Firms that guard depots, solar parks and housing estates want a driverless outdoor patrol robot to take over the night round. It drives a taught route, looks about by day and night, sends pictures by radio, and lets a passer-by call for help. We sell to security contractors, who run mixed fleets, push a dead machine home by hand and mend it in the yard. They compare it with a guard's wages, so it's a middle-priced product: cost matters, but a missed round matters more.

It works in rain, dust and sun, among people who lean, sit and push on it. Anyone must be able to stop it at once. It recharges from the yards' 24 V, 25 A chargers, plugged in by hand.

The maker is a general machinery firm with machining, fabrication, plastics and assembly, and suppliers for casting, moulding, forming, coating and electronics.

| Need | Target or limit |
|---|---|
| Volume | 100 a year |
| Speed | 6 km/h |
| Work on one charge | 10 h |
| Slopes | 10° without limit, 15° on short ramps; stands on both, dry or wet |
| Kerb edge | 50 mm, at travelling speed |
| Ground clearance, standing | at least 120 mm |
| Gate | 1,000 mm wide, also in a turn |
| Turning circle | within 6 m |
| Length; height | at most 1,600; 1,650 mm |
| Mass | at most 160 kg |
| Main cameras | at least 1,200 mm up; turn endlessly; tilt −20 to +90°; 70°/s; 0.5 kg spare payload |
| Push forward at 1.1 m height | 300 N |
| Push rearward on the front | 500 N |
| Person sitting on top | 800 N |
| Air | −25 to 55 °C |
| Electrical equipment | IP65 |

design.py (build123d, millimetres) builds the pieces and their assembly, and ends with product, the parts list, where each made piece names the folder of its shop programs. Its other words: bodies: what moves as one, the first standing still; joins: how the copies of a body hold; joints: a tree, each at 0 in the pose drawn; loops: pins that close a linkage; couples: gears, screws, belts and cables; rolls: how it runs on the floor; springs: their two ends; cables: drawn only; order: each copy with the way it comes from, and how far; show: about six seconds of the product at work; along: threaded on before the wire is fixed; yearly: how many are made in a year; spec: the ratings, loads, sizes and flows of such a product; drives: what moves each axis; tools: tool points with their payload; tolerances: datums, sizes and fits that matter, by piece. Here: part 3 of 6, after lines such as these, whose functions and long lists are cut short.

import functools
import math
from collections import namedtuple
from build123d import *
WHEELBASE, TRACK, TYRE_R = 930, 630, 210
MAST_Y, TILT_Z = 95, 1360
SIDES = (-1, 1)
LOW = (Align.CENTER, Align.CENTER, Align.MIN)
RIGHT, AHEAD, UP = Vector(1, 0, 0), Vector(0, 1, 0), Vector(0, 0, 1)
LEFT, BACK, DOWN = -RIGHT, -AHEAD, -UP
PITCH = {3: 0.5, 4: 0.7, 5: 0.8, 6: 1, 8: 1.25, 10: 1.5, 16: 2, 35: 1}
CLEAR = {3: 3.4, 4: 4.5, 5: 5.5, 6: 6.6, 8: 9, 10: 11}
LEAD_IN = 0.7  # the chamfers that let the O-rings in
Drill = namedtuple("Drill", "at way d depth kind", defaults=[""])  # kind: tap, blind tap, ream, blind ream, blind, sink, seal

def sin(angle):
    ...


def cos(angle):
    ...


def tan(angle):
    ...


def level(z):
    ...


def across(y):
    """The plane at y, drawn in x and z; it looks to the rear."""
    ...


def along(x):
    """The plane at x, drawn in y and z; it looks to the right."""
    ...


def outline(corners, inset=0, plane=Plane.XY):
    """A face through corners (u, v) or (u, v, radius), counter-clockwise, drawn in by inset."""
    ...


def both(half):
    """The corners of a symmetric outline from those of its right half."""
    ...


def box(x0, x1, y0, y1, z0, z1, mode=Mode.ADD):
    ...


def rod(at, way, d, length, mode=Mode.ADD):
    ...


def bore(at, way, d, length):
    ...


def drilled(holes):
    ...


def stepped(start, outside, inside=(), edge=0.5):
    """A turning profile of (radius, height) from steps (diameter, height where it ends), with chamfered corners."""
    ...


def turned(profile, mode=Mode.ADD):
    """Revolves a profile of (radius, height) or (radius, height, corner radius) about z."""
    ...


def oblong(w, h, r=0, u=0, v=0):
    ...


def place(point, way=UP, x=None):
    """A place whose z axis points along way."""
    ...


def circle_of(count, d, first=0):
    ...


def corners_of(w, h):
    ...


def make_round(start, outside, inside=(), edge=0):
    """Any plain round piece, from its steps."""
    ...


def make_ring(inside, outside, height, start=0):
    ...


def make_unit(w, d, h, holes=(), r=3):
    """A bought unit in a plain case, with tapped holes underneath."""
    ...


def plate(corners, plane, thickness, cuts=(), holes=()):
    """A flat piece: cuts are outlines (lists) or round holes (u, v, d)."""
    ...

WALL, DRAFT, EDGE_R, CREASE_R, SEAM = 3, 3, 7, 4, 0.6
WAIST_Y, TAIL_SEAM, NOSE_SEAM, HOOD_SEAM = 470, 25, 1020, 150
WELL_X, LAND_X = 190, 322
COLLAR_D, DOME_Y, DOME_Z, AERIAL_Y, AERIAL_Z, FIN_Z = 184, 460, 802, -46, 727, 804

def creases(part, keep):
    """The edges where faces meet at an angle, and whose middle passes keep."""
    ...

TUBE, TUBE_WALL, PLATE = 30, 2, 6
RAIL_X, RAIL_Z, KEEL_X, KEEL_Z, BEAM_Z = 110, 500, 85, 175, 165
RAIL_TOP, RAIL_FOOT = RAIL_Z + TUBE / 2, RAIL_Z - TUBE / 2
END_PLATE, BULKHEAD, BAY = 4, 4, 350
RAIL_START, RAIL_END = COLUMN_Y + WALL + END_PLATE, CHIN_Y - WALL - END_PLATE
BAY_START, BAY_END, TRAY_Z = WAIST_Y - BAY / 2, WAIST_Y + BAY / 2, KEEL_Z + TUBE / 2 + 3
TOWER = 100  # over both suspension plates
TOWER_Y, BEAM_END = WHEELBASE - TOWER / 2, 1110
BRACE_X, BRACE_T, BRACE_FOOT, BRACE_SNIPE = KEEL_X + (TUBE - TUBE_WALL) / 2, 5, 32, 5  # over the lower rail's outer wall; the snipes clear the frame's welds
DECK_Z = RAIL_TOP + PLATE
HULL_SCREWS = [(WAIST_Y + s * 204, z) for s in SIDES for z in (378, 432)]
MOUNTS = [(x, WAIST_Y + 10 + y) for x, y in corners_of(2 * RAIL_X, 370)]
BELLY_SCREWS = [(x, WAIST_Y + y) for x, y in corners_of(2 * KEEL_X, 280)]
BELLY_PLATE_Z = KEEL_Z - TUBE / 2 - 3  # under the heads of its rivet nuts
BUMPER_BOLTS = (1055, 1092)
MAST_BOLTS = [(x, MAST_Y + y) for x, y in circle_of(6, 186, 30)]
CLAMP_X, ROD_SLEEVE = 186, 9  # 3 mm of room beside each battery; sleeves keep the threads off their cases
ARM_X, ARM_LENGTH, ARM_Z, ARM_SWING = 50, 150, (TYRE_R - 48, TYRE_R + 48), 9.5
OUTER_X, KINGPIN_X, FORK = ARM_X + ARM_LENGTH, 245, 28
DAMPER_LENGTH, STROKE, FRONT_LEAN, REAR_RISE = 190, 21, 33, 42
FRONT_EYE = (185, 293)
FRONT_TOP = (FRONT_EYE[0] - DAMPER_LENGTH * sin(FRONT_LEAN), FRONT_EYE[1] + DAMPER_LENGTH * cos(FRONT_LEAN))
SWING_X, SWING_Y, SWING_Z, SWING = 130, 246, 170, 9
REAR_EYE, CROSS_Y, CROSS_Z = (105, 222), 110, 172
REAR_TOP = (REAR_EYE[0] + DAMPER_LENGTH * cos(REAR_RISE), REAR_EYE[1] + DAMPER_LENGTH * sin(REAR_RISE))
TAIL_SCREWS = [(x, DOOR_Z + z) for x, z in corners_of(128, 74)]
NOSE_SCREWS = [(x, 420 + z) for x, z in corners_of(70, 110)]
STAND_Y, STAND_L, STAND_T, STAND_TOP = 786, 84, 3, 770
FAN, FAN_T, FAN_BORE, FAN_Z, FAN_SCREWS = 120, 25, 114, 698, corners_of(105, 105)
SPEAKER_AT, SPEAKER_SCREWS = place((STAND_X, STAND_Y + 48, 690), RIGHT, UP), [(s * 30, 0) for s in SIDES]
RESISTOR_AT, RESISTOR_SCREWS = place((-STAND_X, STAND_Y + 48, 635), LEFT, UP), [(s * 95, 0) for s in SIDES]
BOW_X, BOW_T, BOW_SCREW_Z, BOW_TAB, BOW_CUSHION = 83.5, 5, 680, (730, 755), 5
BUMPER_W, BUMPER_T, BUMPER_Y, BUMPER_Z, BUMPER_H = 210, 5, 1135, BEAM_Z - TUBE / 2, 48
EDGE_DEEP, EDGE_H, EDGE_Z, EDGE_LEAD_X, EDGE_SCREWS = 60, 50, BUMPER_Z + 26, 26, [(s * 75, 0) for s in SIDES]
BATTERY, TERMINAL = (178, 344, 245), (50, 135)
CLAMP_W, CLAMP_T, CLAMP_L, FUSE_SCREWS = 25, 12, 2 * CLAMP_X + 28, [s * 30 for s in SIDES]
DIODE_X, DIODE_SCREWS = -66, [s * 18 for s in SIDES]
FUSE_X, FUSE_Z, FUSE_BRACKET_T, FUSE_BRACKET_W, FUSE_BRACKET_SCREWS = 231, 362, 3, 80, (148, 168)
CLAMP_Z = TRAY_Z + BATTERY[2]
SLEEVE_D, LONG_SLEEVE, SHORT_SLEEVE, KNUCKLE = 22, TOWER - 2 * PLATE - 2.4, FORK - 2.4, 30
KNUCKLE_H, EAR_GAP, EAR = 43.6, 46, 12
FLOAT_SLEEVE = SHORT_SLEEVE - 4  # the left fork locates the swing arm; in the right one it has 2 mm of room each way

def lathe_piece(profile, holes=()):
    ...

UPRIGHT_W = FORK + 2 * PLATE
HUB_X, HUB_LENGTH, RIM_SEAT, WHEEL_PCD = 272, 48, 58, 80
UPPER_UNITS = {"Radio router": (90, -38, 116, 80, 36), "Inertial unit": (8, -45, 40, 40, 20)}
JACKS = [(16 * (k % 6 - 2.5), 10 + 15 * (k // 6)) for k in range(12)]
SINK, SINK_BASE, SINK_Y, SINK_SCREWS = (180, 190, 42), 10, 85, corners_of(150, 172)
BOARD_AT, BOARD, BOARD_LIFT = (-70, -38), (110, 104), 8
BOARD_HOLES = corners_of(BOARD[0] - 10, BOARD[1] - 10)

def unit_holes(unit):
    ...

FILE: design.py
def make_router():
    unit = UPPER_UNITS["Radio router"]
    with BuildPart() as p:
        add(make_unit(*unit[2:], unit_holes(unit)))
        for x, z in JACKS:
            box(x - 6, x + 6, -unit[3] / 2, 4 - unit[3] / 2, z - 4.5, z + 4.5, Mode.SUBTRACT)
    return p.part


def make_heat_sink():
    with BuildPart() as p:
        add(make_unit(*SINK, SINK_SCREWS, 0))
        with Locations((0, 0, SINK_BASE)):
            with GridLocations(9.9, 1, 18, 1):
                Box(8, SINK[1], SINK[2], align=LOW, mode=Mode.SUBTRACT)
    return p.part


HARNESS = (28, 60, 22)


def make_harness_plug():
    """Socket and plug, mated, in their clip; the leads run along y."""
    w, length, height = HARNESS
    with BuildPart() as p:
        extrude(outline(oblong(w, length, 2)), height)
        box(-w, w, -0.5, 0.5, height - 2, height, Mode.SUBTRACT)
        box(-4, 4, -14, -1, height, height + 3)  # its latch
    return p.part


COAX_L, COAX_Z, COAX_PLUGS = 44, 10, [(x, -70) for x in (138, 160)]


def make_coaxial_plug():
    """Jack and plug, mated, in their clip; the leads run along y."""
    with BuildPart() as p:
        extrude(outline(oblong(16, 20, 2)), 5)
        rod((0, -COAX_L / 2, COAX_Z), AHEAD, 11, COAX_L)
        rod((0, -8, COAX_Z), AHEAD, 15, 16)
    return p.part


def make_vehicle_board():
    return plate(oblong(*BOARD, 3), Plane.XY, 1.6, [(x, y, 3.2) for x, y in BOARD_HOLES])


# ---------------------------------------------------------------- mast and camera ring: about the mast's axis
MAST_D, MAST_WALL, MAST_TOP, FOOT_T = 160, 3, 1000, 8
RING_D, RING_Z, PORT_Z, FLANGE_Z, FLANGE_T = 170, 1012, 1082, 1152, 15
FLANGE_W, FLANGE_R, FLANGE_BOLTS = 196, 30, corners_of(146, 146)
PORTS, PORT_D, COLLAR_Z = 8, 32, (712, 771)


def radial(count, first, r, z, d, depth, kind=""):
    return [Drill((x, y, z), (-x / r, -y / r, 0), d, depth, kind) for x, y in circle_of(count, 2 * r, first)]


COLLAR_PROFILE = stepped(COLLAR_Z[0], [(COLLAR_D, COLLAR_Z[1])], [(MAST_D + 2, COLLAR_Z[1])], 1.5)  # room for the tube's ovality and its coat
COLLAR_HOLES = radial(3, 90, COLLAR_D / 2, COLLAR_Z[0] + 8, 6, 11, "tap")
# The ring stands on a turned cap that is welded on the mast; a register centres it, and eight screws inside clamp it
REGISTER, RING_FOOT, RING_CONE, RING_SCREWS = 116, 10, 20, circle_of(8, 134, 22.5)
MAST_CAP_PROFILE = stepped(MAST_TOP - 5, [(MAST_D - 2 * MAST_WALL - 2, MAST_TOP), (MAST_D, RING_Z), (REGISTER - 0.1, RING_Z + 4)], [(104, RING_Z + 4)], 0.8)
MAST_CAP_HOLES = [Drill((x, y, RING_Z), DOWN, 6, RING_Z - MAST_TOP + 5, "tap") for x, y in RING_SCREWS]
RING_PROFILE = [(MAST_D / 2, RING_Z), (RING_D / 2, RING_Z + RING_CONE), *stepped(RING_Z, [(RING_D, FLANGE_Z)], [(REGISTER, RING_Z + RING_FOOT), (156, FLANGE_Z)], 1)[2:]]
RING_HOLES = radial(PORTS, 0, RING_D / 2, PORT_Z, PORT_D + 0.2, 9) + [Drill((x, y, RING_Z), UP, CLEAR[6], RING_FOOT) for x, y in RING_SCREWS]
FLANGE_HOLES = [Drill((x, y, FLANGE_Z + FLANGE_T), DOWN, 8, FLANGE_T, "tap") for x, y in FLANGE_BOLTS]
CLIP_ANGLE, CLIP_Z, CLIP_R, CLIP_BORE = 135, (840, 952), 54, 22  # the heads of the cable clips' screws show on the mast
BOW_HOLES = radial(2, 180, MAST_D / 2, BOW_SCREW_Z, 9, MAST_WALL)  # for rivet nuts
# Each stop button on the mast clamps a seat outside the tube and a backing inside, which follow its curve
MAST_STOP_Z, STOP_SEAT_T, STOP_STACK, STOP_BACK = 900, 2, 8, 34
MAST_STOP_HOLES = radial(2, 180, MAST_D / 2, MAST_STOP_Z, 22.5, MAST_WALL + 1)
MAST_HOLES = [Drill((0, MAST_D / 2, 580), BACK, 48, 8)] + [h for z in CLIP_Z for h in radial(1, CLIP_ANGLE, MAST_D / 2, z, CLEAR[4], MAST_WALL)]


def make_mast():
    with BuildPart() as p:
        turned(stepped(DECK_Z + FOOT_T, [(MAST_D, MAST_TOP)], [(MAST_D - 2 * MAST_WALL, MAST_TOP)], 0))
        drilled(MAST_HOLES + BOW_HOLES + MAST_STOP_HOLES)
    return p.part


def make_stop_seat():
    """z = 0 is the face under the button's collar; the mast's axis lies along x."""
    with BuildPart() as p:
        rod((0, 0, 0), DOWN, 44, STOP_SEAT_T + 4)
        bore((-30, 0, -STOP_SEAT_T - MAST_D / 2), RIGHT, MAST_D + 0.1, 60)
        bore((0, 0, 1), DOWN, 22.5, 10)
    return p.part


def make_stop_backing():
    """Drawn from the same place as the seat; the button's nut bears on its flat face."""
    with BuildPart() as p:
        rod((0, 0, -STOP_STACK), UP, 32, 4)
        rod((-30, 0, -STOP_SEAT_T - MAST_D / 2), RIGHT, MAST_D - 2 * MAST_WALL - 0.1, 60, Mode.INTERSECT)
        bore((0, 0, -STOP_STACK - 1), UP, 22.5, 6)
    return p.part


def make_mast_foot():
    return plate(oblong(212, 212, 106), level(DECK_Z), FOOT_T, [(0, 0, 144), *[(x, y - MAST_Y, CLEAR[8]) for x, y in MAST_BOLTS]])


def make_mast_cap():
    return lathe_piece(MAST_CAP_PROFILE, MAST_CAP_HOLES)


def make_cable_clip():
    """About the mast's axis; its foot lies on the wall, toward x."""
    wall = MAST_D / 2 - MAST_WALL
    with BuildPart() as p:
        box(CLIP_R, wall + 1, -5, 5, -5, 5)
        rod((CLIP_R, 0, -5), UP, CLIP_BORE + 4, 10)
        Cylinder(wall, 10, mode=Mode.INTERSECT)
        bore((CLIP_R, 0, -5), UP, CLIP_BORE, 10)
        box(0, CLIP_R, -1.8, 1.8, -5, 5, Mode.SUBTRACT)  # made-up leads are pressed in through the slit
        bore((wall + 1, 0, 0), LEFT, 3.3, 13)
    return p.part


def make_mast_collar():
    return lathe_piece(COLLAR_PROFILE, COLLAR_HOLES)


def make_camera_ring():
    return lathe_piece(RING_PROFILE, RING_HOLES)


def make_ring_flange():
    return plate(oblong(FLANGE_W, FLANGE_W, FLANGE_R), level(FLANGE_Z), FLANGE_T, [(0, 0, 156)], FLANGE_HOLES)


def make_ring_gusset():
    return plate([(RING_D / 2, FLANGE_Z - 32), (RING_D / 2 + 3, FLANGE_Z - 32), (120, FLANGE_Z - 3), (120, FLANGE_Z), (RING_D / 2, FLANGE_Z)], across(5), 10)


def make_port_camera():
    """z = 0 is the front of its barrel."""
    with BuildPart() as p:
        turned([(0, -26), (PORT_D / 2, -26), (PORT_D / 2, 0), (12, 0), (10, -3), (7, -3), (4, -1.5), (0, -1)])
    return p.part


# ---------------------------------------------------------------- pan-tilt head
FLOOR_T, BASE_D, BASE_WALL, BAND_D = 16, 164, 3, 168
PAN_FOOT = FLANGE_Z + FLANGE_T
PAN_FLOOR, PAN_DECK, PAN_TOP = PAN_FOOT + FLOOR_T, 1232, 1255
TABLE_Z, TABLE_T, TABLE_D = PAN_TOP + 1, 17, 150
TABLE_STEP, TABLE_SEAL_D = TABLE_Z + 10, TABLE_D - 3  # the O-ring sits on a smaller step, and so passes clear of the screw holes
TABLE_TOP = TABLE_Z + TABLE_T
NECK_D, BARREL_D, BARREL_X, CAST_WALL, END_WALL, END_BORE = 158, 164, 84, 5, 10, 84
JOURNAL, SEAL_TRACK, SEAT, SHAFT_END, SHAFT_BORE = 25.01, 24.9, 28, 22, 14  # the journals are k5; the bearings pass freely over the seals' tracks
BEARING_D, BEARING_W, SEAL_D, SEAL_W = 37.02, 7, 40, 7  # H7, into which a 6805 bearing slides, and a 25 x 40 x 7 seal
# One bearing of each shaft is located and bonded; the other floats under a wave spring, which takes up 0.8 each way
WAVE, WAVE_GAP = (32, 36.6), 2

SEAL_GAP, SEAL_GROOVE = 1.2, 2  # the 1.5 mm O-rings are squeezed by a fifth


def seal_groove(bore_d, z):
    """The O-ring's groove, centred at z, in a spigot that enters a bore."""
    turned(stepped(z - SEAL_GROOVE / 2, [(bore_d, z + SEAL_GROOVE / 2)], [(bore_d - 2 * SEAL_GAP, z + SEAL_GROOVE / 2)], 0), Mode.SUBTRACT)


def mouth(at, way, d):
    """The lead-in of a bore."""
    with Locations(Plane(at, z_dir=way)):
        Cone(d / 2 + LEAD_IN, d / 2 - LEAD_IN, 2 * LEAD_IN, align=LOW, mode=Mode.SUBTRACT)


def sealed_piece(profile, seal, holes):
    with BuildPart() as p:
        turned(profile)
        seal_groove(*seal)
        drilled(holes)
    return p.part


# the worm stage that pan and tilt share: the wheel turns about z, the worm lies along y
MODULE, TEETH, WORM_PITCH_D, FACE, BACKLASH = 1, 50, 14, 10, 0.1
CENTRES, LEAD = (MODULE * TEETH + WORM_PITCH_D) / 2, math.pi * MODULE
HELIX = math.degrees(math.atan(MODULE / WORM_PITCH_D))
STAGE_BASE, STAGE_T, MOTOR_Y, MOTOR_WALL, END_Y = -24, 5, -26, 4.5, 18
STAGE_X, NEMA = (15, 49.5), corners_of(26, 26)  # NEMA 14 face
STAGE_SCREWS, SENSOR_AT = [(44, s * 11) for s in SIDES], (30, 0)
DOWEL, DOWEL_L, STAGE_DOWELS = 4, 10, [(26, -14), (26, 12)]  # a dowel and a diamond pin set the centre distance
PAN_STAGE = Pos(0, MAST_Y, PAN_FLOOR - STAGE_BASE)
TILT_STAGE = place((0, MAST_Y, TILT_Z), RIGHT, AHEAD)
HUB_D, HUB_Z, SET_Z = 40, -15, -10
# The wheel sits in a slip clutch: a disc spring clamps it with 950 N between the hub's flange and a keyed washer (greased, friction 0.12, radius 20).
# The nut is set for 4.5 N m on thread lock, so a hand on the cameras puts no more than 180 N on teeth and worm bearing; the home magnet stays with the shaft.
CLUTCH_D, CLUTCH_SEAT, CLUTCH_THREAD, CLUTCH_FLAT, CLUTCH_TOP = 45, 37, 35, 16, 16
CLUTCH_WASHER_T, DISC_T, DISC_H, CLUTCH_NUT_D, CLUTCH_NUT_H = 2, 1, 1.4, 46, 7
CLUTCH_STEP, DISC_Z = FACE / 2 - 0.5, FACE / 2 + CLUTCH_WASHER_T
CLUTCH_THREAD_L = CLUTCH_TOP - CLUTCH_STEP - 1.7
CLUTCH_PROFILE = stepped(HUB_Z, [(HUB_D, -FACE / 2 - 2), (CLUTCH_D, -FACE / 2), (CLUTCH_SEAT - 0.03, CLUTCH_STEP), (CLUTCH_THREAD, CLUTCH_TOP)], [(SEAT, CLUTCH_TOP)], 0.3)
CLUTCH_NUT_PROFILE = stepped(0, [(CLUTCH_NUT_D, CLUTCH_NUT_H)], [(CLUTCH_THREAD, CLUTCH_NUT_H)], 0.3)
CLUTCH_NUT_HOLES = radial(4, 0, CLUTCH_NUT_D / 2, CLUTCH_NUT_H / 2, 3, 2.5, "blind")  # for a pin spanner
WHEEL_PROFILE = stepped(-FACE / 2, [(MODULE * (TEETH + 2), FACE / 2)], [(CLUTCH_SEAT, FACE / 2)], 0.3)
CLUTCH_HOLES = [Drill((-HUB_D / 2, 0, SET_Z), RIGHT, 5, 7, "tap"), Drill((HUB_D / 2, 0, -12), LEFT, 4.1, 3, "blind")]  # set screw; magnet for the home switch
WORM_OUT, WORM_ROOT, WORM_HALF = WORM_PITCH_D + 2 * MODULE, WORM_PITCH_D - 2.5 * MODULE, 8
WORM_START, WORM_HUB, WORM_NECK, WORM_BORE = -21.5, -14, 11, -3
WORM_PROFILE = stepped(WORM_START, [(WORM_OUT, WORM_HALF), (8, END_Y), (4.97, END_Y + 6)], edge=0.3)
WORM_HOLES = [Drill((WORM_OUT / 2, 0, -17.5), LEFT, 3, 6, "tap")]
WORM_GAP = LEAD / 2 - 2.5 * MODULE * tan(20)  # the groove's width at its root


def tooth_outline():
    pitch_r = MODULE * TEETH / 2
    base_r, tip_r, root_r = pitch_r * cos(20), pitch_r + MODULE, pitch_r - 1.25 * MODULE
    involute = lambda r: math.tan(math.acos(base_r / r)) - math.acos(base_r / r)
    half = lambda r: math.degrees((LEAD / 2 - BACKLASH) / (2 * pitch_r) + involute(pitch_r) - involute(r))
    point = lambda k, r, s: Vector(r, 0).rotate(Axis.Z, (k + 0.5) * 360 / TEETH + s * half(r))
    edges = []
    for k in range(TEETH):
        edges += [Edge.make_three_point_arc(*(point(k, r, -1) for r in (root_r, pitch_r, tip_r))), Edge.make_line(point(k, tip_r, -1), point(k, tip_r, 1)),
                  Edge.make_three_point_arc(*(point(k, r, 1) for r in (tip_r, pitch_r, root_r))), Edge.make_line(point(k, root_r, 1), point(k + 1, root_r, -1))]
    return Wire(edges)


def make_worm_wheel():
    twist = math.degrees(FACE / 2 * tan(HELIX) / (MODULE * TEETH / 2))
    with BuildPart() as p:
        add(Solid.make_loft([Pos(0, 0, s * FACE / 2) * Rot(0, 0, s * twist) * tooth_outline() for s in SIDES], True))
        bore((0, 0, -FACE / 2), UP, CLUTCH_SEAT, FACE)
        chamfer([e for e in p.edges().filter_by(GeomType.CIRCLE) if e.length > CLUTCH_SEAT], 0.3)
    return p.part


def make_diamond_pin():
    """Its head is relieved along x, toward the dowel, so that the holes' distance need not match."""
    with BuildPart() as p:
        add(make_round(0, [(DOWEL + 0.02, 5.5), (DOWEL, DOWEL_L)], edge=0.4))  # the shank is p6
        for s in SIDES:
            extrude(outline([(s * 0.5, -DOWEL / 2), (s * DOWEL, -DOWEL / 2), (s * DOWEL, DOWEL / 2), (s * 0.5, DOWEL / 2), (s * 1.6, 0)], plane=level(DOWEL_L)), 4, DOWN, mode=Mode.SUBTRACT)
    return p.part


def make_clutch_hub():
    with BuildPart() as p:
        turned(CLUTCH_PROFILE)
        box(CLUTCH_FLAT, CLUTCH_D, -CLUTCH_D, CLUTCH_D, CLUTCH_STEP, CLUTCH_TOP, Mode.SUBTRACT)
        drilled(CLUTCH_HOLES)
    return p.part


def make_clutch_washer():
    with BuildPart() as p:
        with BuildSketch():
            Circle(CLUTCH_D / 2)
            with BuildSketch(mode=Mode.SUBTRACT):
                Circle(CLUTCH_THREAD / 2 + 0.15)
                split(bisect_by=along(CLUTCH_FLAT + 0.15), keep=Keep.BOTTOM)
        extrude(amount=CLUTCH_WASHER_T)
    return p.part


def make_clutch_spring():
    """As fitted; it is 2 high when free."""
    inner, outer = CLUTCH_THREAD / 2 + 0.1, CLUTCH_D / 2
    return lathe_piece([(inner, DISC_H - DISC_T), (outer - 1, 0), (outer, 0), (outer, DISC_T), (inner + 1, DISC_H), (inner, DISC_H)])


def make_clutch_nut():
    return lathe_piece(CLUTCH_NUT_PROFILE, CLUTCH_NUT_HOLES)


def make_worm():
    """Its axis is z; at z = 0 a thread's crest faces -x."""
    r0, r1 = WORM_ROOT / 2, WORM_OUT / 2 + 0.2
    wide = WORM_GAP / 2 + (r1 - r0) * tan(20)
    with BuildPart() as p:
        turned(WORM_PROFILE)
        turned(stepped(WORM_HUB, [(WORM_OUT + 2, -WORM_HALF)], [(WORM_NECK, -WORM_HALF)], 0), Mode.SUBTRACT)
        bore((0, 0, WORM_START), UP, 5, WORM_BORE - WORM_START)
        groove = Solid.sweep(outline([(r0, -WORM_GAP / 2), (r1, -wide), (r1, wide), (r0, WORM_GAP / 2)], plane=Plane.XZ), Wire([Edge.make_helix(LEAD, LEAD, r0)]), is_frenet=True)
        for k in range(-3, 3):
            add(Pos(0, 0, k * LEAD) * groove, mode=Mode.SUBTRACT)
        drilled(WORM_HOLES)
    return p.part


STAGE_BASE_HOLES = [Drill((x, y, STAGE_BASE + STAGE_T), DOWN, d, STAGE_T, "tap") for (x, y), d in zip([*STAGE_SCREWS, SENSOR_AT], (4, 4, 3))]
STAGE_BASE_HOLES += [Drill((x, y, STAGE_BASE + STAGE_T), DOWN, DOWEL, STAGE_T, "ream") for x, y in STAGE_DOWELS]
STAGE_FACE_HOLES = [Drill((CENTRES + x, MOTOR_Y, z), AHEAD, CLEAR[3], MOTOR_WALL) for x, z in NEMA]
STAGE_TOP, END_HALF, END_T, PILOT_D = 17.5, 11, 7, 22.1
WORM_SEAT = 16.03  # the 625 bearing is bonded at both rings, and takes the worm's thrust either way
STAGE_FOOT = [(STAGE_X[0], MOTOR_Y), (STAGE_X[1], MOTOR_Y), (STAGE_X[1], END_Y + END_T), (20, END_Y + END_T), (20, -12, 8), (STAGE_X[0], -20)]  # set back, for the spindle's bearing to pass


def make_worm_bracket():
    with BuildPart() as p:
        extrude(outline(STAGE_FOOT, plane=level(STAGE_BASE)), STAGE_T)
        box(*STAGE_X, MOTOR_Y, MOTOR_Y + MOTOR_WALL, STAGE_BASE, STAGE_TOP)
        box(CENTRES - END_HALF, CENTRES + END_HALF, END_Y, END_Y + END_T, STAGE_BASE, END_HALF)
        bore((CENTRES, MOTOR_Y, 0), AHEAD, PILOT_D, MOTOR_WALL)
        bore((CENTRES, END_Y, 0), AHEAD, WORM_SEAT, 5)
        bore((CENTRES, END_Y, 0), AHEAD, 12, END_T)
        drilled(STAGE_BASE_HOLES + STAGE_FACE_HOLES)
    return p.part


def make_home_switch():
    with BuildPart() as p:
        box(-8, 4, -5, 5, 0, 3)
        box(-8, -4, -5, 5, 0, 9.5)
        bore((0, 0, 0), UP, 3.2, 3)
    return p.part


TIE_SCREWS, SLIP_SCREWS = circle_of(3, 140, 30), circle_of(3, 35, 60)
SLIP_LENGTH = 33
HEAD_BOARD_AT, HEAD_BOARD = (-47, -5), (40, 64)
HEAD_BOARD_HOLES = [(s * 15, -s * 27) for s in SIDES]
HEAD_PLUGS = {"supply": (-11, -26.5), "home": (3.5, -27), "pan": (-5, 27), "tilt": (9.5, 27)}
GROOVE_DEEP, FOOT_SEAL_D, PAN_CABLE = 2, BASE_D - BASE_WALL, (-8, -48)
PAN_FLOOR_HOLES = [Drill((x, y, PAN_FLOOR), DOWN, d, FLOOR_T, kind) for spots, d, kind in (
    (FLANGE_BOLTS, CLEAR[8], ""), (TIE_SCREWS, CLEAR[5], ""), (STAGE_SCREWS, CLEAR[4], ""), ([PAN_CABLE], 14, "")) for x, y in spots]

PAN_FLOOR_HOLES += [Drill((HEAD_BOARD_AT[0] + x, HEAD_BOARD_AT[1] + y, PAN_FLOOR), DOWN, 3, 8, "blind tap") for x, y in HEAD_BOARD_HOLES]
PAN_DOWEL_HOLES = [Drill((x, y, PAN_FLOOR), DOWN, DOWEL, 6, "blind ream") for x, y in STAGE_DOWELS]
PAN_VENT = Drill((0, 50, PAN_FOOT), UP, 6, FLOOR_T, "tap")
SLIP_HOLES = [Drill((x, y, PAN_FOOT), UP, 3, 5, "blind tap") for x, y in SLIP_SCREWS]
HEAD_SOCKET, SOCKET_DROP, SOCKET_SCREWS = (-40, -28), 16, [(s * 17, 0) for s in SIDES]  # the head's one connector hangs under its floor
SOCKET_HOLES = [Drill((HEAD_SOCKET[0] + x, HEAD_SOCKET[1] + y, PAN_FOOT), UP, 3, 6, "blind tap") for x, y in SOCKET_SCREWS]
ROTOR_D, ROTOR_TOP = 9, 7


def make_pan_floor():
    with BuildPart() as p:
        extrude(outline(oblong(FLANGE_W, FLANGE_W, FLANGE_R), plane=level(PAN_FOOT)), FLOOR_T)
        turned(stepped(PAN_FLOOR - GROOVE_DEEP, [(BASE_D + 0.2, PAN_FLOOR)], [(BASE_D - 2 * BASE_WALL - 0.2, PAN_FLOOR)], 0), Mode.SUBTRACT)
        turned(stepped(PAN_FLOOR - GROOVE_DEEP - SEAL_GAP, [(FOOT_SEAL_D + SEAL_GROOVE, PAN_FLOOR)], [(FOOT_SEAL_D - SEAL_GROOVE, PAN_FLOOR)], 0), Mode.SUBTRACT)
        bore((0, 0, PAN_FLOOR), DOWN, BEARING_D, BEARING_W)
        bore((0, 0, PAN_FLOOR), DOWN, 32, BEARING_W + 1)
        bore((0, 0, PAN_FLOOR), DOWN, 20, FLOOR_T)
        mouth((0, 0, PAN_FLOOR), DOWN, BEARING_D)
        drilled(PAN_FLOOR_HOLES + PAN_DOWEL_HOLES + SLIP_HOLES + SOCKET_HOLES + [PAN_VENT])
    return p.part


UPPER_BEARING = PAN_DECK - 6
DECK_SEAL, TABLE_SEAL = (BASE_D - 2 * BASE_WALL, PAN_DECK - 2.5), (TABLE_SEAL_D, TABLE_TOP - 3)
TUBE_BORE = BASE_D - 2 * BASE_WALL
PAN_TUBE_PROFILE = [*stepped(PAN_FLOOR - GROOVE_DEEP, [(BASE_D, PAN_DECK)], [(TUBE_BORE, PAN_DECK)], 0.2)[:4], (TUBE_BORE / 2 + 0.5, PAN_DECK), (TUBE_BORE / 2, PAN_DECK - 1.4),  # 20 degrees for the O-ring
                    (TUBE_BORE / 2, PAN_FLOOR - GROOVE_DEEP + 0.2), (TUBE_BORE / 2 + 0.2, PAN_FLOOR - GROOVE_DEEP)]
PAN_DECK_PROFILE = stepped(UPPER_BEARING, [(BASE_D - 2 * BASE_WALL - 0.1, PAN_DECK), (BAND_D, PAN_TOP - 3), (BAND_D - 6, PAN_TOP)],
                           [(BEARING_D, UPPER_BEARING + BEARING_W + WAVE_GAP), (30, PAN_TOP - SEAL_W), (SEAL_D, PAN_TOP)], 0.8)
PAN_DECK_HOLES = [Drill((x, y, UPPER_BEARING), UP, 5, 14, "blind tap") for x, y in TIE_SCREWS]
SPINDLE_TOP, TABLE_HUB = TABLE_TOP + 14, 40
SPINDLE_PROFILE = stepped(PAN_FLOOR - BEARING_W, [(JOURNAL, PAN_FLOOR), (SEAT - 0.03, UPPER_BEARING), (JOURNAL, UPPER_BEARING + BEARING_W + 1), (SEAL_TRACK, TABLE_Z),
                                                  (SHAFT_END - 0.03, SPINDLE_TOP)], [(SHAFT_BORE, SPINDLE_TOP)])
SPINDLE_SEAL = (SHAFT_END, TABLE_Z + 5)
FLAT_W, FLAT_DEEP = 8, 1
SPINDLE_FLATS = [(PAN_STAGE.position.Z + SET_Z, SEAT), (TABLE_TOP + 7, SHAFT_END)]
TABLE_PROFILE = stepped(TABLE_Z, [(TABLE_D - 0.05, TABLE_STEP), (TABLE_SEAL_D - 0.1, TABLE_TOP), (TABLE_HUB, SPINDLE_TOP)], [(SHAFT_END, SPINDLE_TOP)], LEAD_IN)
# The tilt worm's post is a solid angle; its foot is screwed down right under the worm's thrust
POST_T, POST_FOOT, POST_Y, POST_SCREWS, POST_DOWELS = 18, 12, (21, 50), [(-10, 34), (8, 34)], [(-33, 28), (10, 44)]
POST = [(STAGE_BASE - POST_T, TABLE_TOP), (17, TABLE_TOP), (17, TABLE_TOP + POST_FOOT), (STAGE_BASE, TABLE_TOP + POST_FOOT, 7), (STAGE_BASE, TILT_Z + 22), (STAGE_BASE - POST_T, TILT_Z + 22)]
POST_FOOT_HOLES = [Drill((x, y, TABLE_TOP), UP, CLEAR[5], POST_FOOT) for x, y in POST_SCREWS] + [Drill((x, y, TABLE_TOP), UP, DOWEL, 6, "blind ream") for x, y in POST_DOWELS]
POST_BACK_HOLES = [Drill((STAGE_BASE - POST_T, y, TILT_Z + z), RIGHT, d, POST_T, kind) for spots, d, kind in ((STAGE_SCREWS, CLEAR[4], ""), (STAGE_DOWELS, DOWEL, "ream")) for y, z in spots]
NECK_SCREW_Z = TABLE_Z + 6
NECK_HOLES = radial(4, 45, NECK_D / 2 - 0.2, NECK_SCREW_Z, CLEAR[4], 4, "sink")
TABLE_HOLES = radial(4, 45, TABLE_D / 2, NECK_SCREW_Z, 4, 10, "blind tap") + [Drill((-TABLE_HUB / 2, 0, SPINDLE_FLATS[1][0]), RIGHT, 5, 10, "tap")]
TABLE_TOP_HOLES = [Drill((x, y, TABLE_TOP), DOWN, 5, 10, "blind tap") for x, y in POST_SCREWS] + [Drill((x, y, TABLE_TOP), DOWN, DOWEL, 6, "blind ream") for x, y in POST_DOWELS]


def flats(spots):
    """Flats for set screws, on the -x side of a shaft along z."""
    for z, d in spots:
        box(-d, FLAT_DEEP - d / 2, -d, d, z - FLAT_W / 2, z + FLAT_W / 2, Mode.SUBTRACT)


def make_head_bearing(outer):
    """A ring of a 6805. The row of balls is drawn with the outer ring, and runs in the inner ring's groove"""
    with BuildPart() as p:
        add(make_ring(*((28.9, 37) if outer else (25, 28.8)), BEARING_W))
        with Locations((0, 0, BEARING_W / 2)):
            Torus(15.5, 1.75 if outer else 1.79, mode=Mode.ADD if outer else Mode.SUBTRACT)
    return p.part


def make_pan_tube():
    return lathe_piece(PAN_TUBE_PROFILE)


def make_pan_deck():
    return sealed_piece(PAN_DECK_PROFILE, DECK_SEAL, PAN_DECK_HOLES)


def make_pan_spindle():
    with BuildPart() as p:
        turned(SPINDLE_PROFILE)
        seal_groove(*SPINDLE_SEAL)
        flats(SPINDLE_FLATS)
    return p.part


def make_turntable():
    return sealed_piece(TABLE_PROFILE, TABLE_SEAL, TABLE_HOLES + TABLE_TOP_HOLES)


def make_slip_ring():
    with BuildPart() as p:
        turned(stepped(-SLIP_LENGTH, [(22, -2.5), (44, 0)], [(0, -20), (8.1, 0)], 0))
        for x, y in SLIP_SCREWS:
            bore((x, y, -3), UP, CLEAR[3], 4)
    return p.part


def make_rotor_sleeve():
    """A soft coupling: it grips the slip ring's rotor and the spindle's bore, and bends between them, so that 0.3 of run-out makes about 1 N."""
    return make_round(1, [(12.4, 22), (SHAFT_BORE + 0.4, 30)], [(ROTOR_D - 0.3, 30)], 0.5)


def make_head_socket():
    """z = 0 is the face of its foot; its mouth looks along y."""
    with BuildPart() as p:
        extrude(outline(oblong(42, 14, 3)), 3, DOWN)
        box(-8, 8, -7, 7, -SOCKET_DROP, 0)
        rod((0, -12, -SOCKET_DROP), AHEAD, 24, 24)
        rod((0, 12, -SOCKET_DROP), AHEAD, 23, 8)
        for x, y in SOCKET_SCREWS:
            bore((x, y, 0), DOWN, CLEAR[3], 3)
    return p.part


def make_floor_grommet():
    """Squeezed into its 14 mm hole, which closes it round the three cables."""
    return plate(oblong(15, 15, 7.5), Plane.XY, FLOOR_T, [(0, -3, 5), (0, 3, 4), (-4.2, 1, 2)])


def make_pan_tilt_board():
    return plate(oblong(*HEAD_BOARD, 2), Plane.XY, 1.6, [(x, y, 3.2) for x, y in HEAD_BOARD_HOLES])


def make_tilt_post():
    with BuildPart() as p:
        extrude(outline(POST, plane=across(POST_Y[0])), POST_Y[1] - POST_Y[0], AHEAD)
        drilled(POST_FOOT_HOLES + POST_BACK_HOLES)
    return p.part


CAP_D, CAP_T, CAP_IN, CAP_SCREWS = 114, 6, 70, circle_of(4, 98, 45)
CAP_OUT = BARREL_X + CAP_T
NECK_BORES = [(TABLE_Z, TABLE_D, TABLE_STEP + 0.5), (TABLE_STEP + 0.5, TABLE_SEAL_D, TABLE_TOP)]
END_HOLES = [Drill((s * BARREL_X, y, TILT_Z + z), LEFT * s, 4, END_WALL, "tap") for s in SIDES for y, z in CAP_SCREWS]


def head_form(stock=0):
    """The casting's outside, with stock under the neck, whose foot is machined."""
    with BuildPart(mode=Mode.PRIVATE) as p:
        with Locations(place((0, 0, TILT_Z), RIGHT, UP)):
            Cylinder(BARREL_D / 2, 2 * BARREL_X)
        fillet(p.edges().filter_by(GeomType.CIRCLE), 20)
        with Locations(Pos(0, 0, TABLE_Z - stock) * Rot(0, 0, 90)):
            Cylinder(NECK_D / 2, TILT_Z - TABLE_Z + stock - 2, align=LOW)
        fillet(creases(p.part, lambda m: m.Z > TABLE_Z + 1), 5)
    return p.part


def head_room(bore_d=END_BORE, prints=1):
    with BuildPart(mode=Mode.PRIVATE) as p:
        with Locations(place((0, 0, TILT_Z), RIGHT, UP)):
            Cylinder(BARREL_D / 2 - CAST_WALL, 2 * (BARREL_X - END_WALL))
        fillet(p.edges().filter_by(GeomType.CIRCLE), 12)
        with Locations(Pos(0, 0, TABLE_Z - prints) * Rot(0, 0, 90)):
            Cylinder(TABLE_SEAL_D / 2 - 2, TILT_Z - TABLE_Z + prints - 2, align=LOW)
        rod((-BARREL_X - prints, 0, TILT_Z), RIGHT, bore_d, 2 * (BARREL_X + prints))
    return p.part


def make_head_body():
    with BuildPart() as p:
        add(head_form())
        add(head_room(), mode=Mode.SUBTRACT)
        for z, d, top in NECK_BORES:
            bore((0, 0, z), UP, d, top - z)
            mouth((0, 0, z), UP, d)
        for s in SIDES:
            mouth((s * BARREL_X, 0, TILT_Z), LEFT * s, END_BORE)
        drilled(END_HOLES + NECK_HOLES)
    return p.part


# caps, shaft and hubs: z runs along the tilt axis from the middle of the head
TILT_RANGE, STOP_R, STOP_PIN, STOP_DEEP = (-20, 90), 29, 4, 3.6
STOP_SWING = (TILT_RANGE[1] - TILT_RANGE[0]) / 2 + 2
CAP_PROFILE = stepped(CAP_IN, [(48, BARREL_X - 5), (END_BORE - 0.05, BARREL_X), (CAP_D, CAP_OUT)], [(BEARING_D, CAP_IN + BEARING_W + WAVE_GAP), (30, CAP_OUT - SEAL_W), (SEAL_D, CAP_OUT)])
CAP_HOLES = [Drill((x, y, CAP_OUT), DOWN, CLEAR[4], CAP_T, "sink") for x, y in CAP_SCREWS]
HUB_IN, HOUSING_IN, SHAFT_TIP = CAP_OUT + 1, CAP_OUT + 5, 111
JOURNAL_END = CAP_IN + BEARING_W + 1
TILT_PROFILE = stepped(-SHAFT_TIP, [(SHAFT_END - 0.03, -HUB_IN), (SEAL_TRACK, -JOURNAL_END), (JOURNAL, -CAP_IN), (SEAT - 0.03, CAP_IN), (JOURNAL, JOURNAL_END), (SEAL_TRACK, HUB_IN),
                                    (SHAFT_END - 0.03, SHAFT_TIP)], [(SHAFT_BORE, SHAFT_TIP)])
SHAFT_SEALS = [(SHAFT_END, s * (HUB_IN + 5)) for s in SIDES]
CAP_SEAL, HUB_SEAL = (END_BORE, BARREL_X - 2.4), (36, HOUSING_IN + 2)
HUB_SET, HUB_SCREWS = 105, [(s * 26, 0) for s in SIDES]
TILT_FLATS = [(SET_Z, SEAT), (-HUB_SET, SHAFT_END), (HUB_SET, SHAFT_END)]
TILT_HOLES = [Drill((-SEAT / 2, 0, 30), RIGHT, 13.5, 11.4)]  # for the cables
CAMERA_HUB_PROFILE = stepped(HUB_IN, [(68, HOUSING_IN), (35.9, SHAFT_TIP)], [(SHAFT_END, SHAFT_TIP)], 0.6)
PIN_ANGLE = -90 - sum(TILT_RANGE) / 2
PIN_AT = (STOP_R * cos(PIN_ANGLE), STOP_R * sin(PIN_ANGLE))
CAMERA_HUB_HOLES = ([Drill((x, y, HUB_IN), UP, CLEAR[4], HOUSING_IN - HUB_IN, "sink") for x, y in HUB_SCREWS] + [Drill((-18, 0, HUB_SET), RIGHT, 5, 8, "tap")]
                    + [Drill((PIN_AT[0], s * PIN_AT[1], HUB_IN), UP, STOP_PIN, HOUSING_IN - HUB_IN, "ream") for s in SIDES])


def make_tilt_cap():
    with BuildPart() as p:
        turned(CAP_PROFILE)
        seal_groove(*CAP_SEAL)
        with BuildSketch(level(CAP_OUT)):
            SlotArc(CenterArc((0, 0), STOP_R, -90 - STOP_SWING, 2 * STOP_SWING, mode=Mode.PRIVATE), STOP_PIN + 1)
        extrude(amount=-STOP_DEEP, mode=Mode.SUBTRACT)
        drilled(CAP_HOLES)
    return p.part


def make_tilt_shaft():
    with BuildPart() as p:
        turned(TILT_PROFILE)
        for seal in SHAFT_SEALS:
            seal_groove(*seal)
        flats(TILT_FLATS)
        drilled(TILT_HOLES)
    return p.part


def make_camera_hub():
    return sealed_piece(CAMERA_HUB_PROFILE, HUB_SEAL, CAMERA_HUB_HOLES)


# camera housings: about the middle of the right one, which meets the hub on its -x side
HOUSING_W, HOUSING_L, HOUSING_LOW, ARCH_Z, HOUSING_WALL, END_T_PLATE, WINDOW_D = 98, 194, -57, 13, 4, 4, 56
END_GASKET, END_GAP = 1, 0.8  # squeezed by a fifth
HOUSING_X = HOUSING_IN + HOUSING_W / 2
ARCH = [(HOUSING_W / 2, ARCH_Z + HOUSING_W / 2, HOUSING_W / 2)]
HOUSING = both([(27, HOUSING_LOW, 6), (HOUSING_W / 2, -33, 6), *ARCH])
RIBS = [c for k in range(3) for c in ((36 + 3.6 * k, -47.2 + 3.93 * k), (35.8 + 3.6 * k, -45.4 + 3.93 * k), (37.6 + 3.6 * k, -45.45 + 3.93 * k))]
HOUSING_OUT = both([HOUSING[0], *RIBS, (HOUSING_W / 2, -33), *ARCH])
HOUSING_ROOM = both([(17, -53, 2), (17, -44, 3), (33, -44, 2), (45, -31, 2), (45, 22, 2), (30, 32, 4), (30, 46, 2), (15, 58, 30)])
PORT_SCREWS = [(s * x, z) for s in SIDES for x, z in ((24, -50), (37, 34))]
CAMERA_SCREWS, SHIELD_SCREWS, SHIELD_L = [(0, s * 25) for s in SIDES], [(s * 44, 2) for s in SIDES], 216
HOUSING_VENT = Drill((0, -75, HOUSING_LOW), UP, 6, HOUSING_WALL, "tap")
HOUSING_HOLES = ([Drill((x, s * HOUSING_L / 2, z), BACK * s, 3, 8, "blind tap") for s in SIDES for x, z in PORT_SCREWS]
                 + [Drill((-HOUSING_W / 2, 0, 0), RIGHT, HUB_SEAL[0], HOUSING_WALL, "seal"), HOUSING_VENT] + [Drill((-HOUSING_W / 2, y, z), RIGHT, 4, HOUSING_WALL, "tap") for y, z in HUB_SCREWS]
                 + [Drill((x, y, HOUSING_LOW), UP, CLEAR[4], HOUSING_WALL) for x, y in CAMERA_SCREWS] + [Drill((HOUSING_W / 2, y, z), LEFT, 3, HOUSING_WALL, "tap") for y, z in SHIELD_SCREWS])
END_PLATE_HOLES = [Drill((x, z, END_T_PLATE), DOWN, CLEAR[3], END_T_PLATE, "sink") for x, z in PORT_SCREWS]


def make_camera_housing():
    with BuildPart() as p:
        extrude(outline(HOUSING_OUT, plane=across(0)), HOUSING_L / 2, both=True)
        extrude(outline(HOUSING_ROOM, plane=across(0)), HOUSING_L / 2, both=True, mode=Mode.SUBTRACT)
        drilled(HOUSING_HOLES)
    return p.part


def make_housing_gasket():
    return plate(HOUSING, Plane.XY, END_GASKET, [HOUSING_ROOM, *[(x, z, CLEAR[3]) for x, z in PORT_SCREWS]])


def make_housing_back():
    return plate(HOUSING, Plane.XY, END_T_PLATE, holes=END_PLATE_HOLES)


def make_housing_front():
    return plate(HOUSING, Plane.XY, END_T_PLATE, [(0, 0, WINDOW_D + 0.3)], END_PLATE_HOLES)


SHIELD_WRAP, SHIELD_LOW, SHIELD_GAP = 145, -28, 4
SHIELD_PAD_ANGLE, SHIELD_PAD_Y = 115, 70  # two spacers and two pads keep the air gap open


def make_sunshield():
    r = HOUSING_W / 2 + SHIELD_GAP
    with BuildPart() as p:
        with BuildSketch(across(0)):
            with BuildLine():
                arcs = [CenterArc((0, ARCH_Z), radius, 0, SHIELD_WRAP) for radius in (r, r + 1)]
                Polyline(arcs[0] @ 0, (r, SHIELD_LOW), (r + 1, SHIELD_LOW), arcs[1] @ 0)
                Line(arcs[0] @ 1, arcs[1] @ 1)
            make_face()
        extrude(amount=SHIELD_L / 2, both=True)
        for y, z in SHIELD_SCREWS:
            bore((r - 1, y, z), RIGHT, CLEAR[3], 3)
    return p.part


CAMERA_BACK = 8  # the cameras stand ahead of the shaft's mouth, so that their leads have room; their weight takes up the worm's backlash


def make_head_camera(width, height, lens_d):
    """A block camera on its foot, looking along y."""
    with BuildPart() as p:
        box(-width / 2, width / 2, CAMERA_BACK, 76, -height / 2, height / 2)
        box(-14, 14, -35, 60, HOUSING_LOW + HOUSING_WALL, -height / 2)
        rod((0, 76, 0), AHEAD, lens_d, 18)
        for x, y in CAMERA_SCREWS:
            bore((x, y, HOUSING_LOW + HOUSING_WALL), UP, 4, 9)
    return p.part


# ---------------------------------------------------------------- parts list: every piece, and where its copies stand
PIECES, PLACES, BODY_OF = {}, {}, {}
ORANGE, GREY, DARK, BLACK = "#e8620f paint", "#4a4f57 paint", "#30343c paint", "black plastic"
ALU, SHEET, PROFILE, STEEL, ANODISED = "aluminium 6061-T6", "aluminium 5052-H32", "aluminium 6063-T6", "mild steel S235", "dark grey anodised aluminium"
HERE, NAMES = [Location()], {-1: "left", 1: "right"}


def listed(name, entry, places, body):
    PIECES[name], PLACES[name] = entry, list(places)
    bodies = [body] if isinstance(body, str) else body
    BODY_OF[name] = [bodies[k * len(bodies) // len(PLACES[name])] for k in range(len(PLACES[name]))]


def made(name, material, finish, places=HERE, body="frame", **more):
    listed(name, {"folder": name.lower().replace(" ", "_").replace("-", "_"), "material": material, "finish": finish, **more}, places, body)


def bought(name, what, places=HERE, body="frame", **more):
    listed(name, {"bought": what, **more}, places, body)


def unit(name, what, material, finish, grams, places=HERE, body="frame", **more):
    bought(name, what, places, body, material=material, finish=finish, grams=grams, **more)


def thread(d, a, b, male=False, pitch=None):
    return {"male": male, "d": d, "pitch": pitch or PITCH[d], "from": list(a), "to": list(b)}


def sided(text):
    return [text.format(NAMES[s]) for s in SIDES]


def at_holes(frame, holes, lift=0):
    """Screw places at the mouths of holes."""
    return [frame * place(Vector(h.at) - Vector(h.way) * lift, -Vector(h.way)) for h in holes]


# Screws and set screws that have no lock nut get medium thread lock, which also seals through threads; those that bear on plastic have a nylon patch.
A2 = {"finish": "stainless steel"}
BAYS = [Pos(0, WAIST_Y, 0) * Rot(0, 0, a) for a in (180, 0)]
made("Lower rail", PROFILE, ANODISED, [Pos(s * KEEL_X, BAY_START - BULKHEAD, KEEL_Z) for s in SIDES])
made("Upper rail", PROFILE, ANODISED, [Pos(s * RAIL_X, RAIL_START, RAIL_Z) for s in SIDES])
made("Front beam", PROFILE, ANODISED, [Pos(0, TOWER_Y, BEAM_Z)])
made("Bulkhead", SHEET, ANODISED, BAYS)
made("Suspension plate", SHEET, ANODISED, [Pos(0, y, 0) for y in (TOWER_Y, TOWER_Y + TOWER - PLATE)])
for name in ("Tail plate", "Nose plate", "Mast deck", "Steering shelf", "Battery tray", "Belly plate", "Lidar stand", "Lidar shelf", "Tower web"):
    made(name, SHEET, ANODISED)
made("Frame brace", SHEET, ANODISED, [Pos(s * BRACE_X, 0, 0) for s in SIDES])
CHEEKS = [Pos(s * SWING_X + t * (FORK + PLATE) / 2, 0, 0) for s in SIDES for t in SIDES]
made("Outer cheek", SHEET, ANODISED, CHEEKS[::3])
made("Inner cheek", SHEET, ANODISED, CHEEKS[1:3])
bought("Belly screw", "ISO7380 M6x16", [place((x, y, BELLY_PLATE_Z), DOWN) for x, y in BELLY_SCREWS], **A2)
bought("Clinch nut M6", "CLINCH M6", [place((s * (LAND_X - WALL - BULKHEAD), y, z), LEFT * s) for s in SIDES for y, z in HULL_SCREWS]
       + [place((s * CLAMP_X, WAIST_Y, TRAY_Z - 3), DOWN) for s in SIDES])
bought("Clinch nut M5", "CLINCH M5", [place((x, RAIL_START, z), AHEAD) for x, z in TAIL_SCREWS] + [place((x, RAIL_END, z), BACK) for x, z in NOSE_SCREWS])
unit("Rivet nut", "rivet nut M6, flat head", "zinc steel", "zinc steel", 4, [Pos(x, y, RAIL_TOP) for x, y in MOUNTS] + [place((x, y, KEEL_Z - TUBE / 2), DOWN) for x, y in BELLY_SCREWS]
     + at_holes(Pos(0, MAST_Y, 0), BOW_HOLES), threads=[thread(6, (0, 0, 1), (0, 0, -14))])
made("Bumper", "structural steel S355", "black powder paint")
made("Crush sleeve", ALU, ANODISED, [Pos(0, y, BUMPER_Z + TUBE_WALL) for y in BUMPER_BOLTS])
bought("Bumper bolt", "ISO4017 M8x50", [place((0, y, BUMPER_Z - BUMPER_T), DOWN) for y in BUMPER_BOLTS], **A2)
bought("Bumper nut", "ISO7040 M8", [Pos(0, y, BUMPER_Z + TUBE) for y in BUMPER_BOLTS], **A2)
EDGE_AT = place((0, BUMPER_Y, EDGE_Z), AHEAD, RIGHT)
unit("Safety edge", "pressure-sensitive safety bumper 210 x 50 x 60, 40 mm overtravel, NC contacts 24 V 2 A, IP67", "rubber EPDM", "black rubber", 420, [EDGE_AT],
     threads=[thread(5, (x, y, 0), (x, y, 10)) for x, y in EDGE_SCREWS])
bought("Edge screw", "ISO7380 M5x12", [EDGE_AT * place((x, y, -BUMPER_T), DOWN) for x, y in EDGE_SCREWS], **A2)

unit("Battery", "lithium iron phosphate battery 12.8 V 200 Ah, self-heating, with protection board, thermistor and CAN gauge, IP65", "ABS", "dark grey plastic", 20000, [at * Pos(BATTERY[0] / 2 + 0.1, 0, TRAY_Z) * Rot(0, 0, 180) for at in BAYS])
made("Battery pad", "foam", "black rubber", [at * place((0, BAY / 2, 300), BACK, RIGHT) for at in BAYS])
made("Battery clamp", PROFILE, ANODISED, [Pos(0, WAIST_Y, CLAMP_Z)])
bought("Clamp rod", "ROD M6x280", [Pos(s * CLAMP_X, WAIST_Y, TRAY_Z + 271) for s in SIDES], **A2)
unit("Rod sleeve", "PVC hose 6 x 9, 240 long", "PVC", BLACK, 11, [Pos(s * CLAMP_X, WAIST_Y, TRAY_Z) for s in SIDES])
bought("Clamp nut", "ISO7040 M6", [Pos(s * CLAMP_X, WAIST_Y, CLAMP_Z + CLAMP_T) for s in SIDES], **A2)
FUSE_AT = place((FUSE_X, WAIST_Y, FUSE_Z), RIGHT, AHEAD)
made("Fuse bracket", SHEET, ANODISED)
bought("Fuse bracket nut", "CLINCH M4", [FUSE_AT * place((x, 0, -FUSE_BRACKET_T), DOWN) for x in FUSE_SCREWS])
bought("Fuse bracket screw", "ISO4762 M4x12", [Pos(x, WAIST_Y, CLAMP_Z + CLAMP_T + FUSE_BRACKET_T) for x in FUSE_BRACKET_SCREWS], **A2)
unit("Main fuse", "bolt-down fuses 60 A and 30 A, 32 V, in a sealed twin holder, IP67", "PBT and copper", BLACK, 110, [FUSE_AT])
unit("Charge diode", "ideal diode module 30 V 40 A, potted, IP67", "aluminium", "black anodised aluminium", 60, [Pos(DIODE_X, WAIST_Y, CLAMP_Z + CLAMP_T)])
bought("Fuse screw", "ISO4762 M4x12", [FUSE_AT * Pos(x, 0, 5) for x in FUSE_SCREWS] + [Pos(DIODE_X + x, WAIST_Y, CLAMP_Z + CLAMP_T + 5) for x in DIODE_SCREWS], **A2)
unit("Terminal boot", "push-on battery terminal boot", "rubber EPDM", "black rubber", 4, [at * Pos(-TERMINAL[0], s * TERMINAL[1], BATTERY[2]) for at in PLACES["Battery"] for s in SIDES])
made("Cable saddle", "rubber EPDM", "black rubber")
unit("Loudspeaker", "network loudspeaker PoE 5 W, IP66", "ABS", BLACK, 190, [SPEAKER_AT], threads=[thread(4, (u, v, 0), (u, v, 9)) for u, v in SPEAKER_SCREWS])
unit("Braking resistor", "braking resistor 2 ohm, 450 W for 2 min, in an aluminium case 215 x 60 x 30, with thermal switch, IP65", "aluminium", "aluminium", 700, [RESISTOR_AT],
     threads=[thread(4, (u, v, 0), (u, v, 9)) for u, v in RESISTOR_SCREWS])
FAN_AT = place((0, STAND_Y, FAN_Z), BACK, RIGHT)
unit("Fan", "axial fan 120 x 25, 24 V 5 W, 170 m3/h, with finger guards, IP68", "PBT", BLACK, 190, [FAN_AT], threads=[thread(4, (x, y, 0), (x, y, FAN_T)) for x, y in FAN_SCREWS])
bought("Stand screw", "ISO7380 M4x10", [at * place((u, v, -STAND_T), DOWN) for at, screws in ((SPEAKER_AT, SPEAKER_SCREWS), (RESISTOR_AT, RESISTOR_SCREWS), (FAN_AT, FAN_SCREWS)) for u, v in screws], **A2)
SIDE_PLUG, REAR_PLUG, NOSE_PLUG = (215, 105), (108, -60), (RAIL_X, 990)
unit("Harness plug", "sealed harness connector, keyed and latched, with a self-adhesive clip, IP67", "PA6", BLACK, 35,
     [place((s * SIDE_PLUG[0], SIDE_PLUG[1], DECK_Z), UP, BACK * s) for s in SIDES] + [Pos(s * REAR_PLUG[0], REAR_PLUG[1], DECK_Z) for s in SIDES] + [Pos(*NOSE_PLUG, RAIL_TOP)])
unit("Coaxial plug", "TNC plug and jack, 50 ohm, to 6 GHz, with a self-adhesive clip, IP67", "nickel-plated brass", "chrome", 30, [Pos(x, y, DECK_Z) for x, y in COAX_PLUGS])

CORNERS = [Pos(0, WHEELBASE, 0) * Rot(0, 0, a) for a in (180, 0)]
ARMS = [f"{NAMES[s]} {height} wishbone" for s in SIDES for height in ("lower", "upper")]
ARM_AT = [corner * Pos(ARM_X, 0, z) for corner in CORNERS for z in ARM_Z]
INNER_SLEEVES, OUTER_SLEEVES = ([at * place((x, 0, 0), AHEAD) for at in ARM_AT] for x in (0, ARM_LENGTH))
SWING_SLEEVES = [place((s * SWING_X, SWING_Y, SWING_Z), RIGHT) for s in SIDES]
KNUCKLES = [Pos(s * KINGPIN_X, WHEELBASE, TYRE_R) * Rot(0, 90 - 90 * s, 0) for s in SIDES]
KNUCKLE_BODIES, UPRIGHTS = sided("{} knuckle"), sided("{} upright")
BLACK_STEEL = (STEEL, "black powder paint")
made("Wishbone", *BLACK_STEEL, ARM_AT, ARMS)
made("Long sleeve", *BLACK_STEEL, INNER_SLEEVES, ARMS)
made("Short sleeve", *BLACK_STEEL, OUTER_SLEEVES + SWING_SLEEVES[:1], ARMS + ["swing arm"])
made("Floating sleeve", *BLACK_STEEL, SWING_SLEEVES[1:], "swing arm")
unit("Pivot bush", "flanged composite bush 10 x 12 x 9, flange 18", "mild steel strip with sintered bronze and PTFE lining", "tin-plated steel", 3.4,
     [at * place((0, 0, s * length / 2), UP * s) for places, length in ((INNER_SLEEVES, LONG_SLEEVE), (OUTER_SLEEVES + SWING_SLEEVES[:1], SHORT_SLEEVE), (SWING_SLEEVES[1:], FLOAT_SLEEVE), (KNUCKLES, KNUCKLE_H))
      for at in places for s in SIDES],
     2 * ARMS + 2 * ["swing arm"] + KNUCKLE_BODIES)
made("Upright", ALU, ANODISED, CORNERS, UPRIGHTS)
made("Knuckle", STEEL, "zinc steel", KNUCKLES, KNUCKLE_BODIES)
made("Steering arm", STEEL, "zinc steel", KNUCKLES, KNUCKLE_BODIES)
FRONT_HUBS, REAR_HUBS = ([place((s * HUB_X, y, TYRE_R), RIGHT * s, AHEAD) for s in SIDES] for y in (WHEELBASE, 0))
FRONT_WHEELS, REAR_WHEELS = sided("front {} wheel"), sided("rear {} wheel")
made("Stub axle", "structural steel S355", "zinc steel", FRONT_HUBS, KNUCKLE_BODIES)

TOWER_PINS = [(s * x, z) for s in SIDES for x, z in ((ARM_X, ARM_Z[0]), (ARM_X, ARM_Z[1]), FRONT_TOP)]
LONG_PINS = [place((x, TOWER_Y, z), AHEAD) if z in ARM_Z else place((x, TOWER_Y + TOWER, z), BACK) for x, z in TOWER_PINS]
SHORT_PINS = [place((s * x, WHEELBASE - UPRIGHT_W / 2, z), AHEAD) for s in SIDES for x, z in ((OUTER_X, ARM_Z[0]), (OUTER_X, ARM_Z[1]), FRONT_EYE)]
SHORT_PINS += [place((s * (SWING_X - UPRIGHT_W / 2), y, z), RIGHT * s) for y, z in ((SWING_Y, SWING_Z), REAR_TOP, REAR_EYE) for s in SIDES]
SHORT_PIN_BODIES = 3 * UPRIGHTS[:1] + 3 * UPRIGHTS[1:] + 4 * ["frame"] + 2 * ["swing arm"]
KINGPIN_LENGTH = EAR_GAP + 2 * EAR
for name, length, grams, places, body in (("Long pivot screw", TOWER, 76, LONG_PINS, "frame"), ("Short pivot screw", UPRIGHT_W, 39, SHORT_PINS, SHORT_PIN_BODIES),
                                          ("Kingpin", KINGPIN_LENGTH, 57, [Pos(s * KINGPIN_X, WHEELBASE, TYRE_R - KINGPIN_LENGTH / 2) for s in SIDES], UPRIGHTS)):
    unit(name, f"shoulder screw 10 x {length}, M8, ISO 7379, 12.9, zinc flake", "alloy steel 12.9", "zinc steel", grams, places, body, threads=[thread(8, (0, 0, 0), (0, 0, -13), True)])
PINS = ("Long pivot screw", "Short pivot screw", "Kingpin")
bought("Pivot nut", "ISO7040 M8", [at * Rot(180, 0, 0) for name in PINS for at in PLACES[name]], [b for name in PINS for b in BODY_OF[name]])

DAMPERS = [f"{end} {NAMES[s]} damper" for end in ("front", "rear") for s in SIDES]
DAMPER_AT = [corner * Pos(FRONT_EYE[0], 0, FRONT_EYE[1]) * Rot(0, -FRONT_LEAN, 0) for corner in CORNERS]
DAMPER_AT += [Pos(s * SWING_X, *REAR_EYE) * Rot(REAR_RISE - 90, 0, 0) * Rot(0, 0, 90) for s in SIDES]
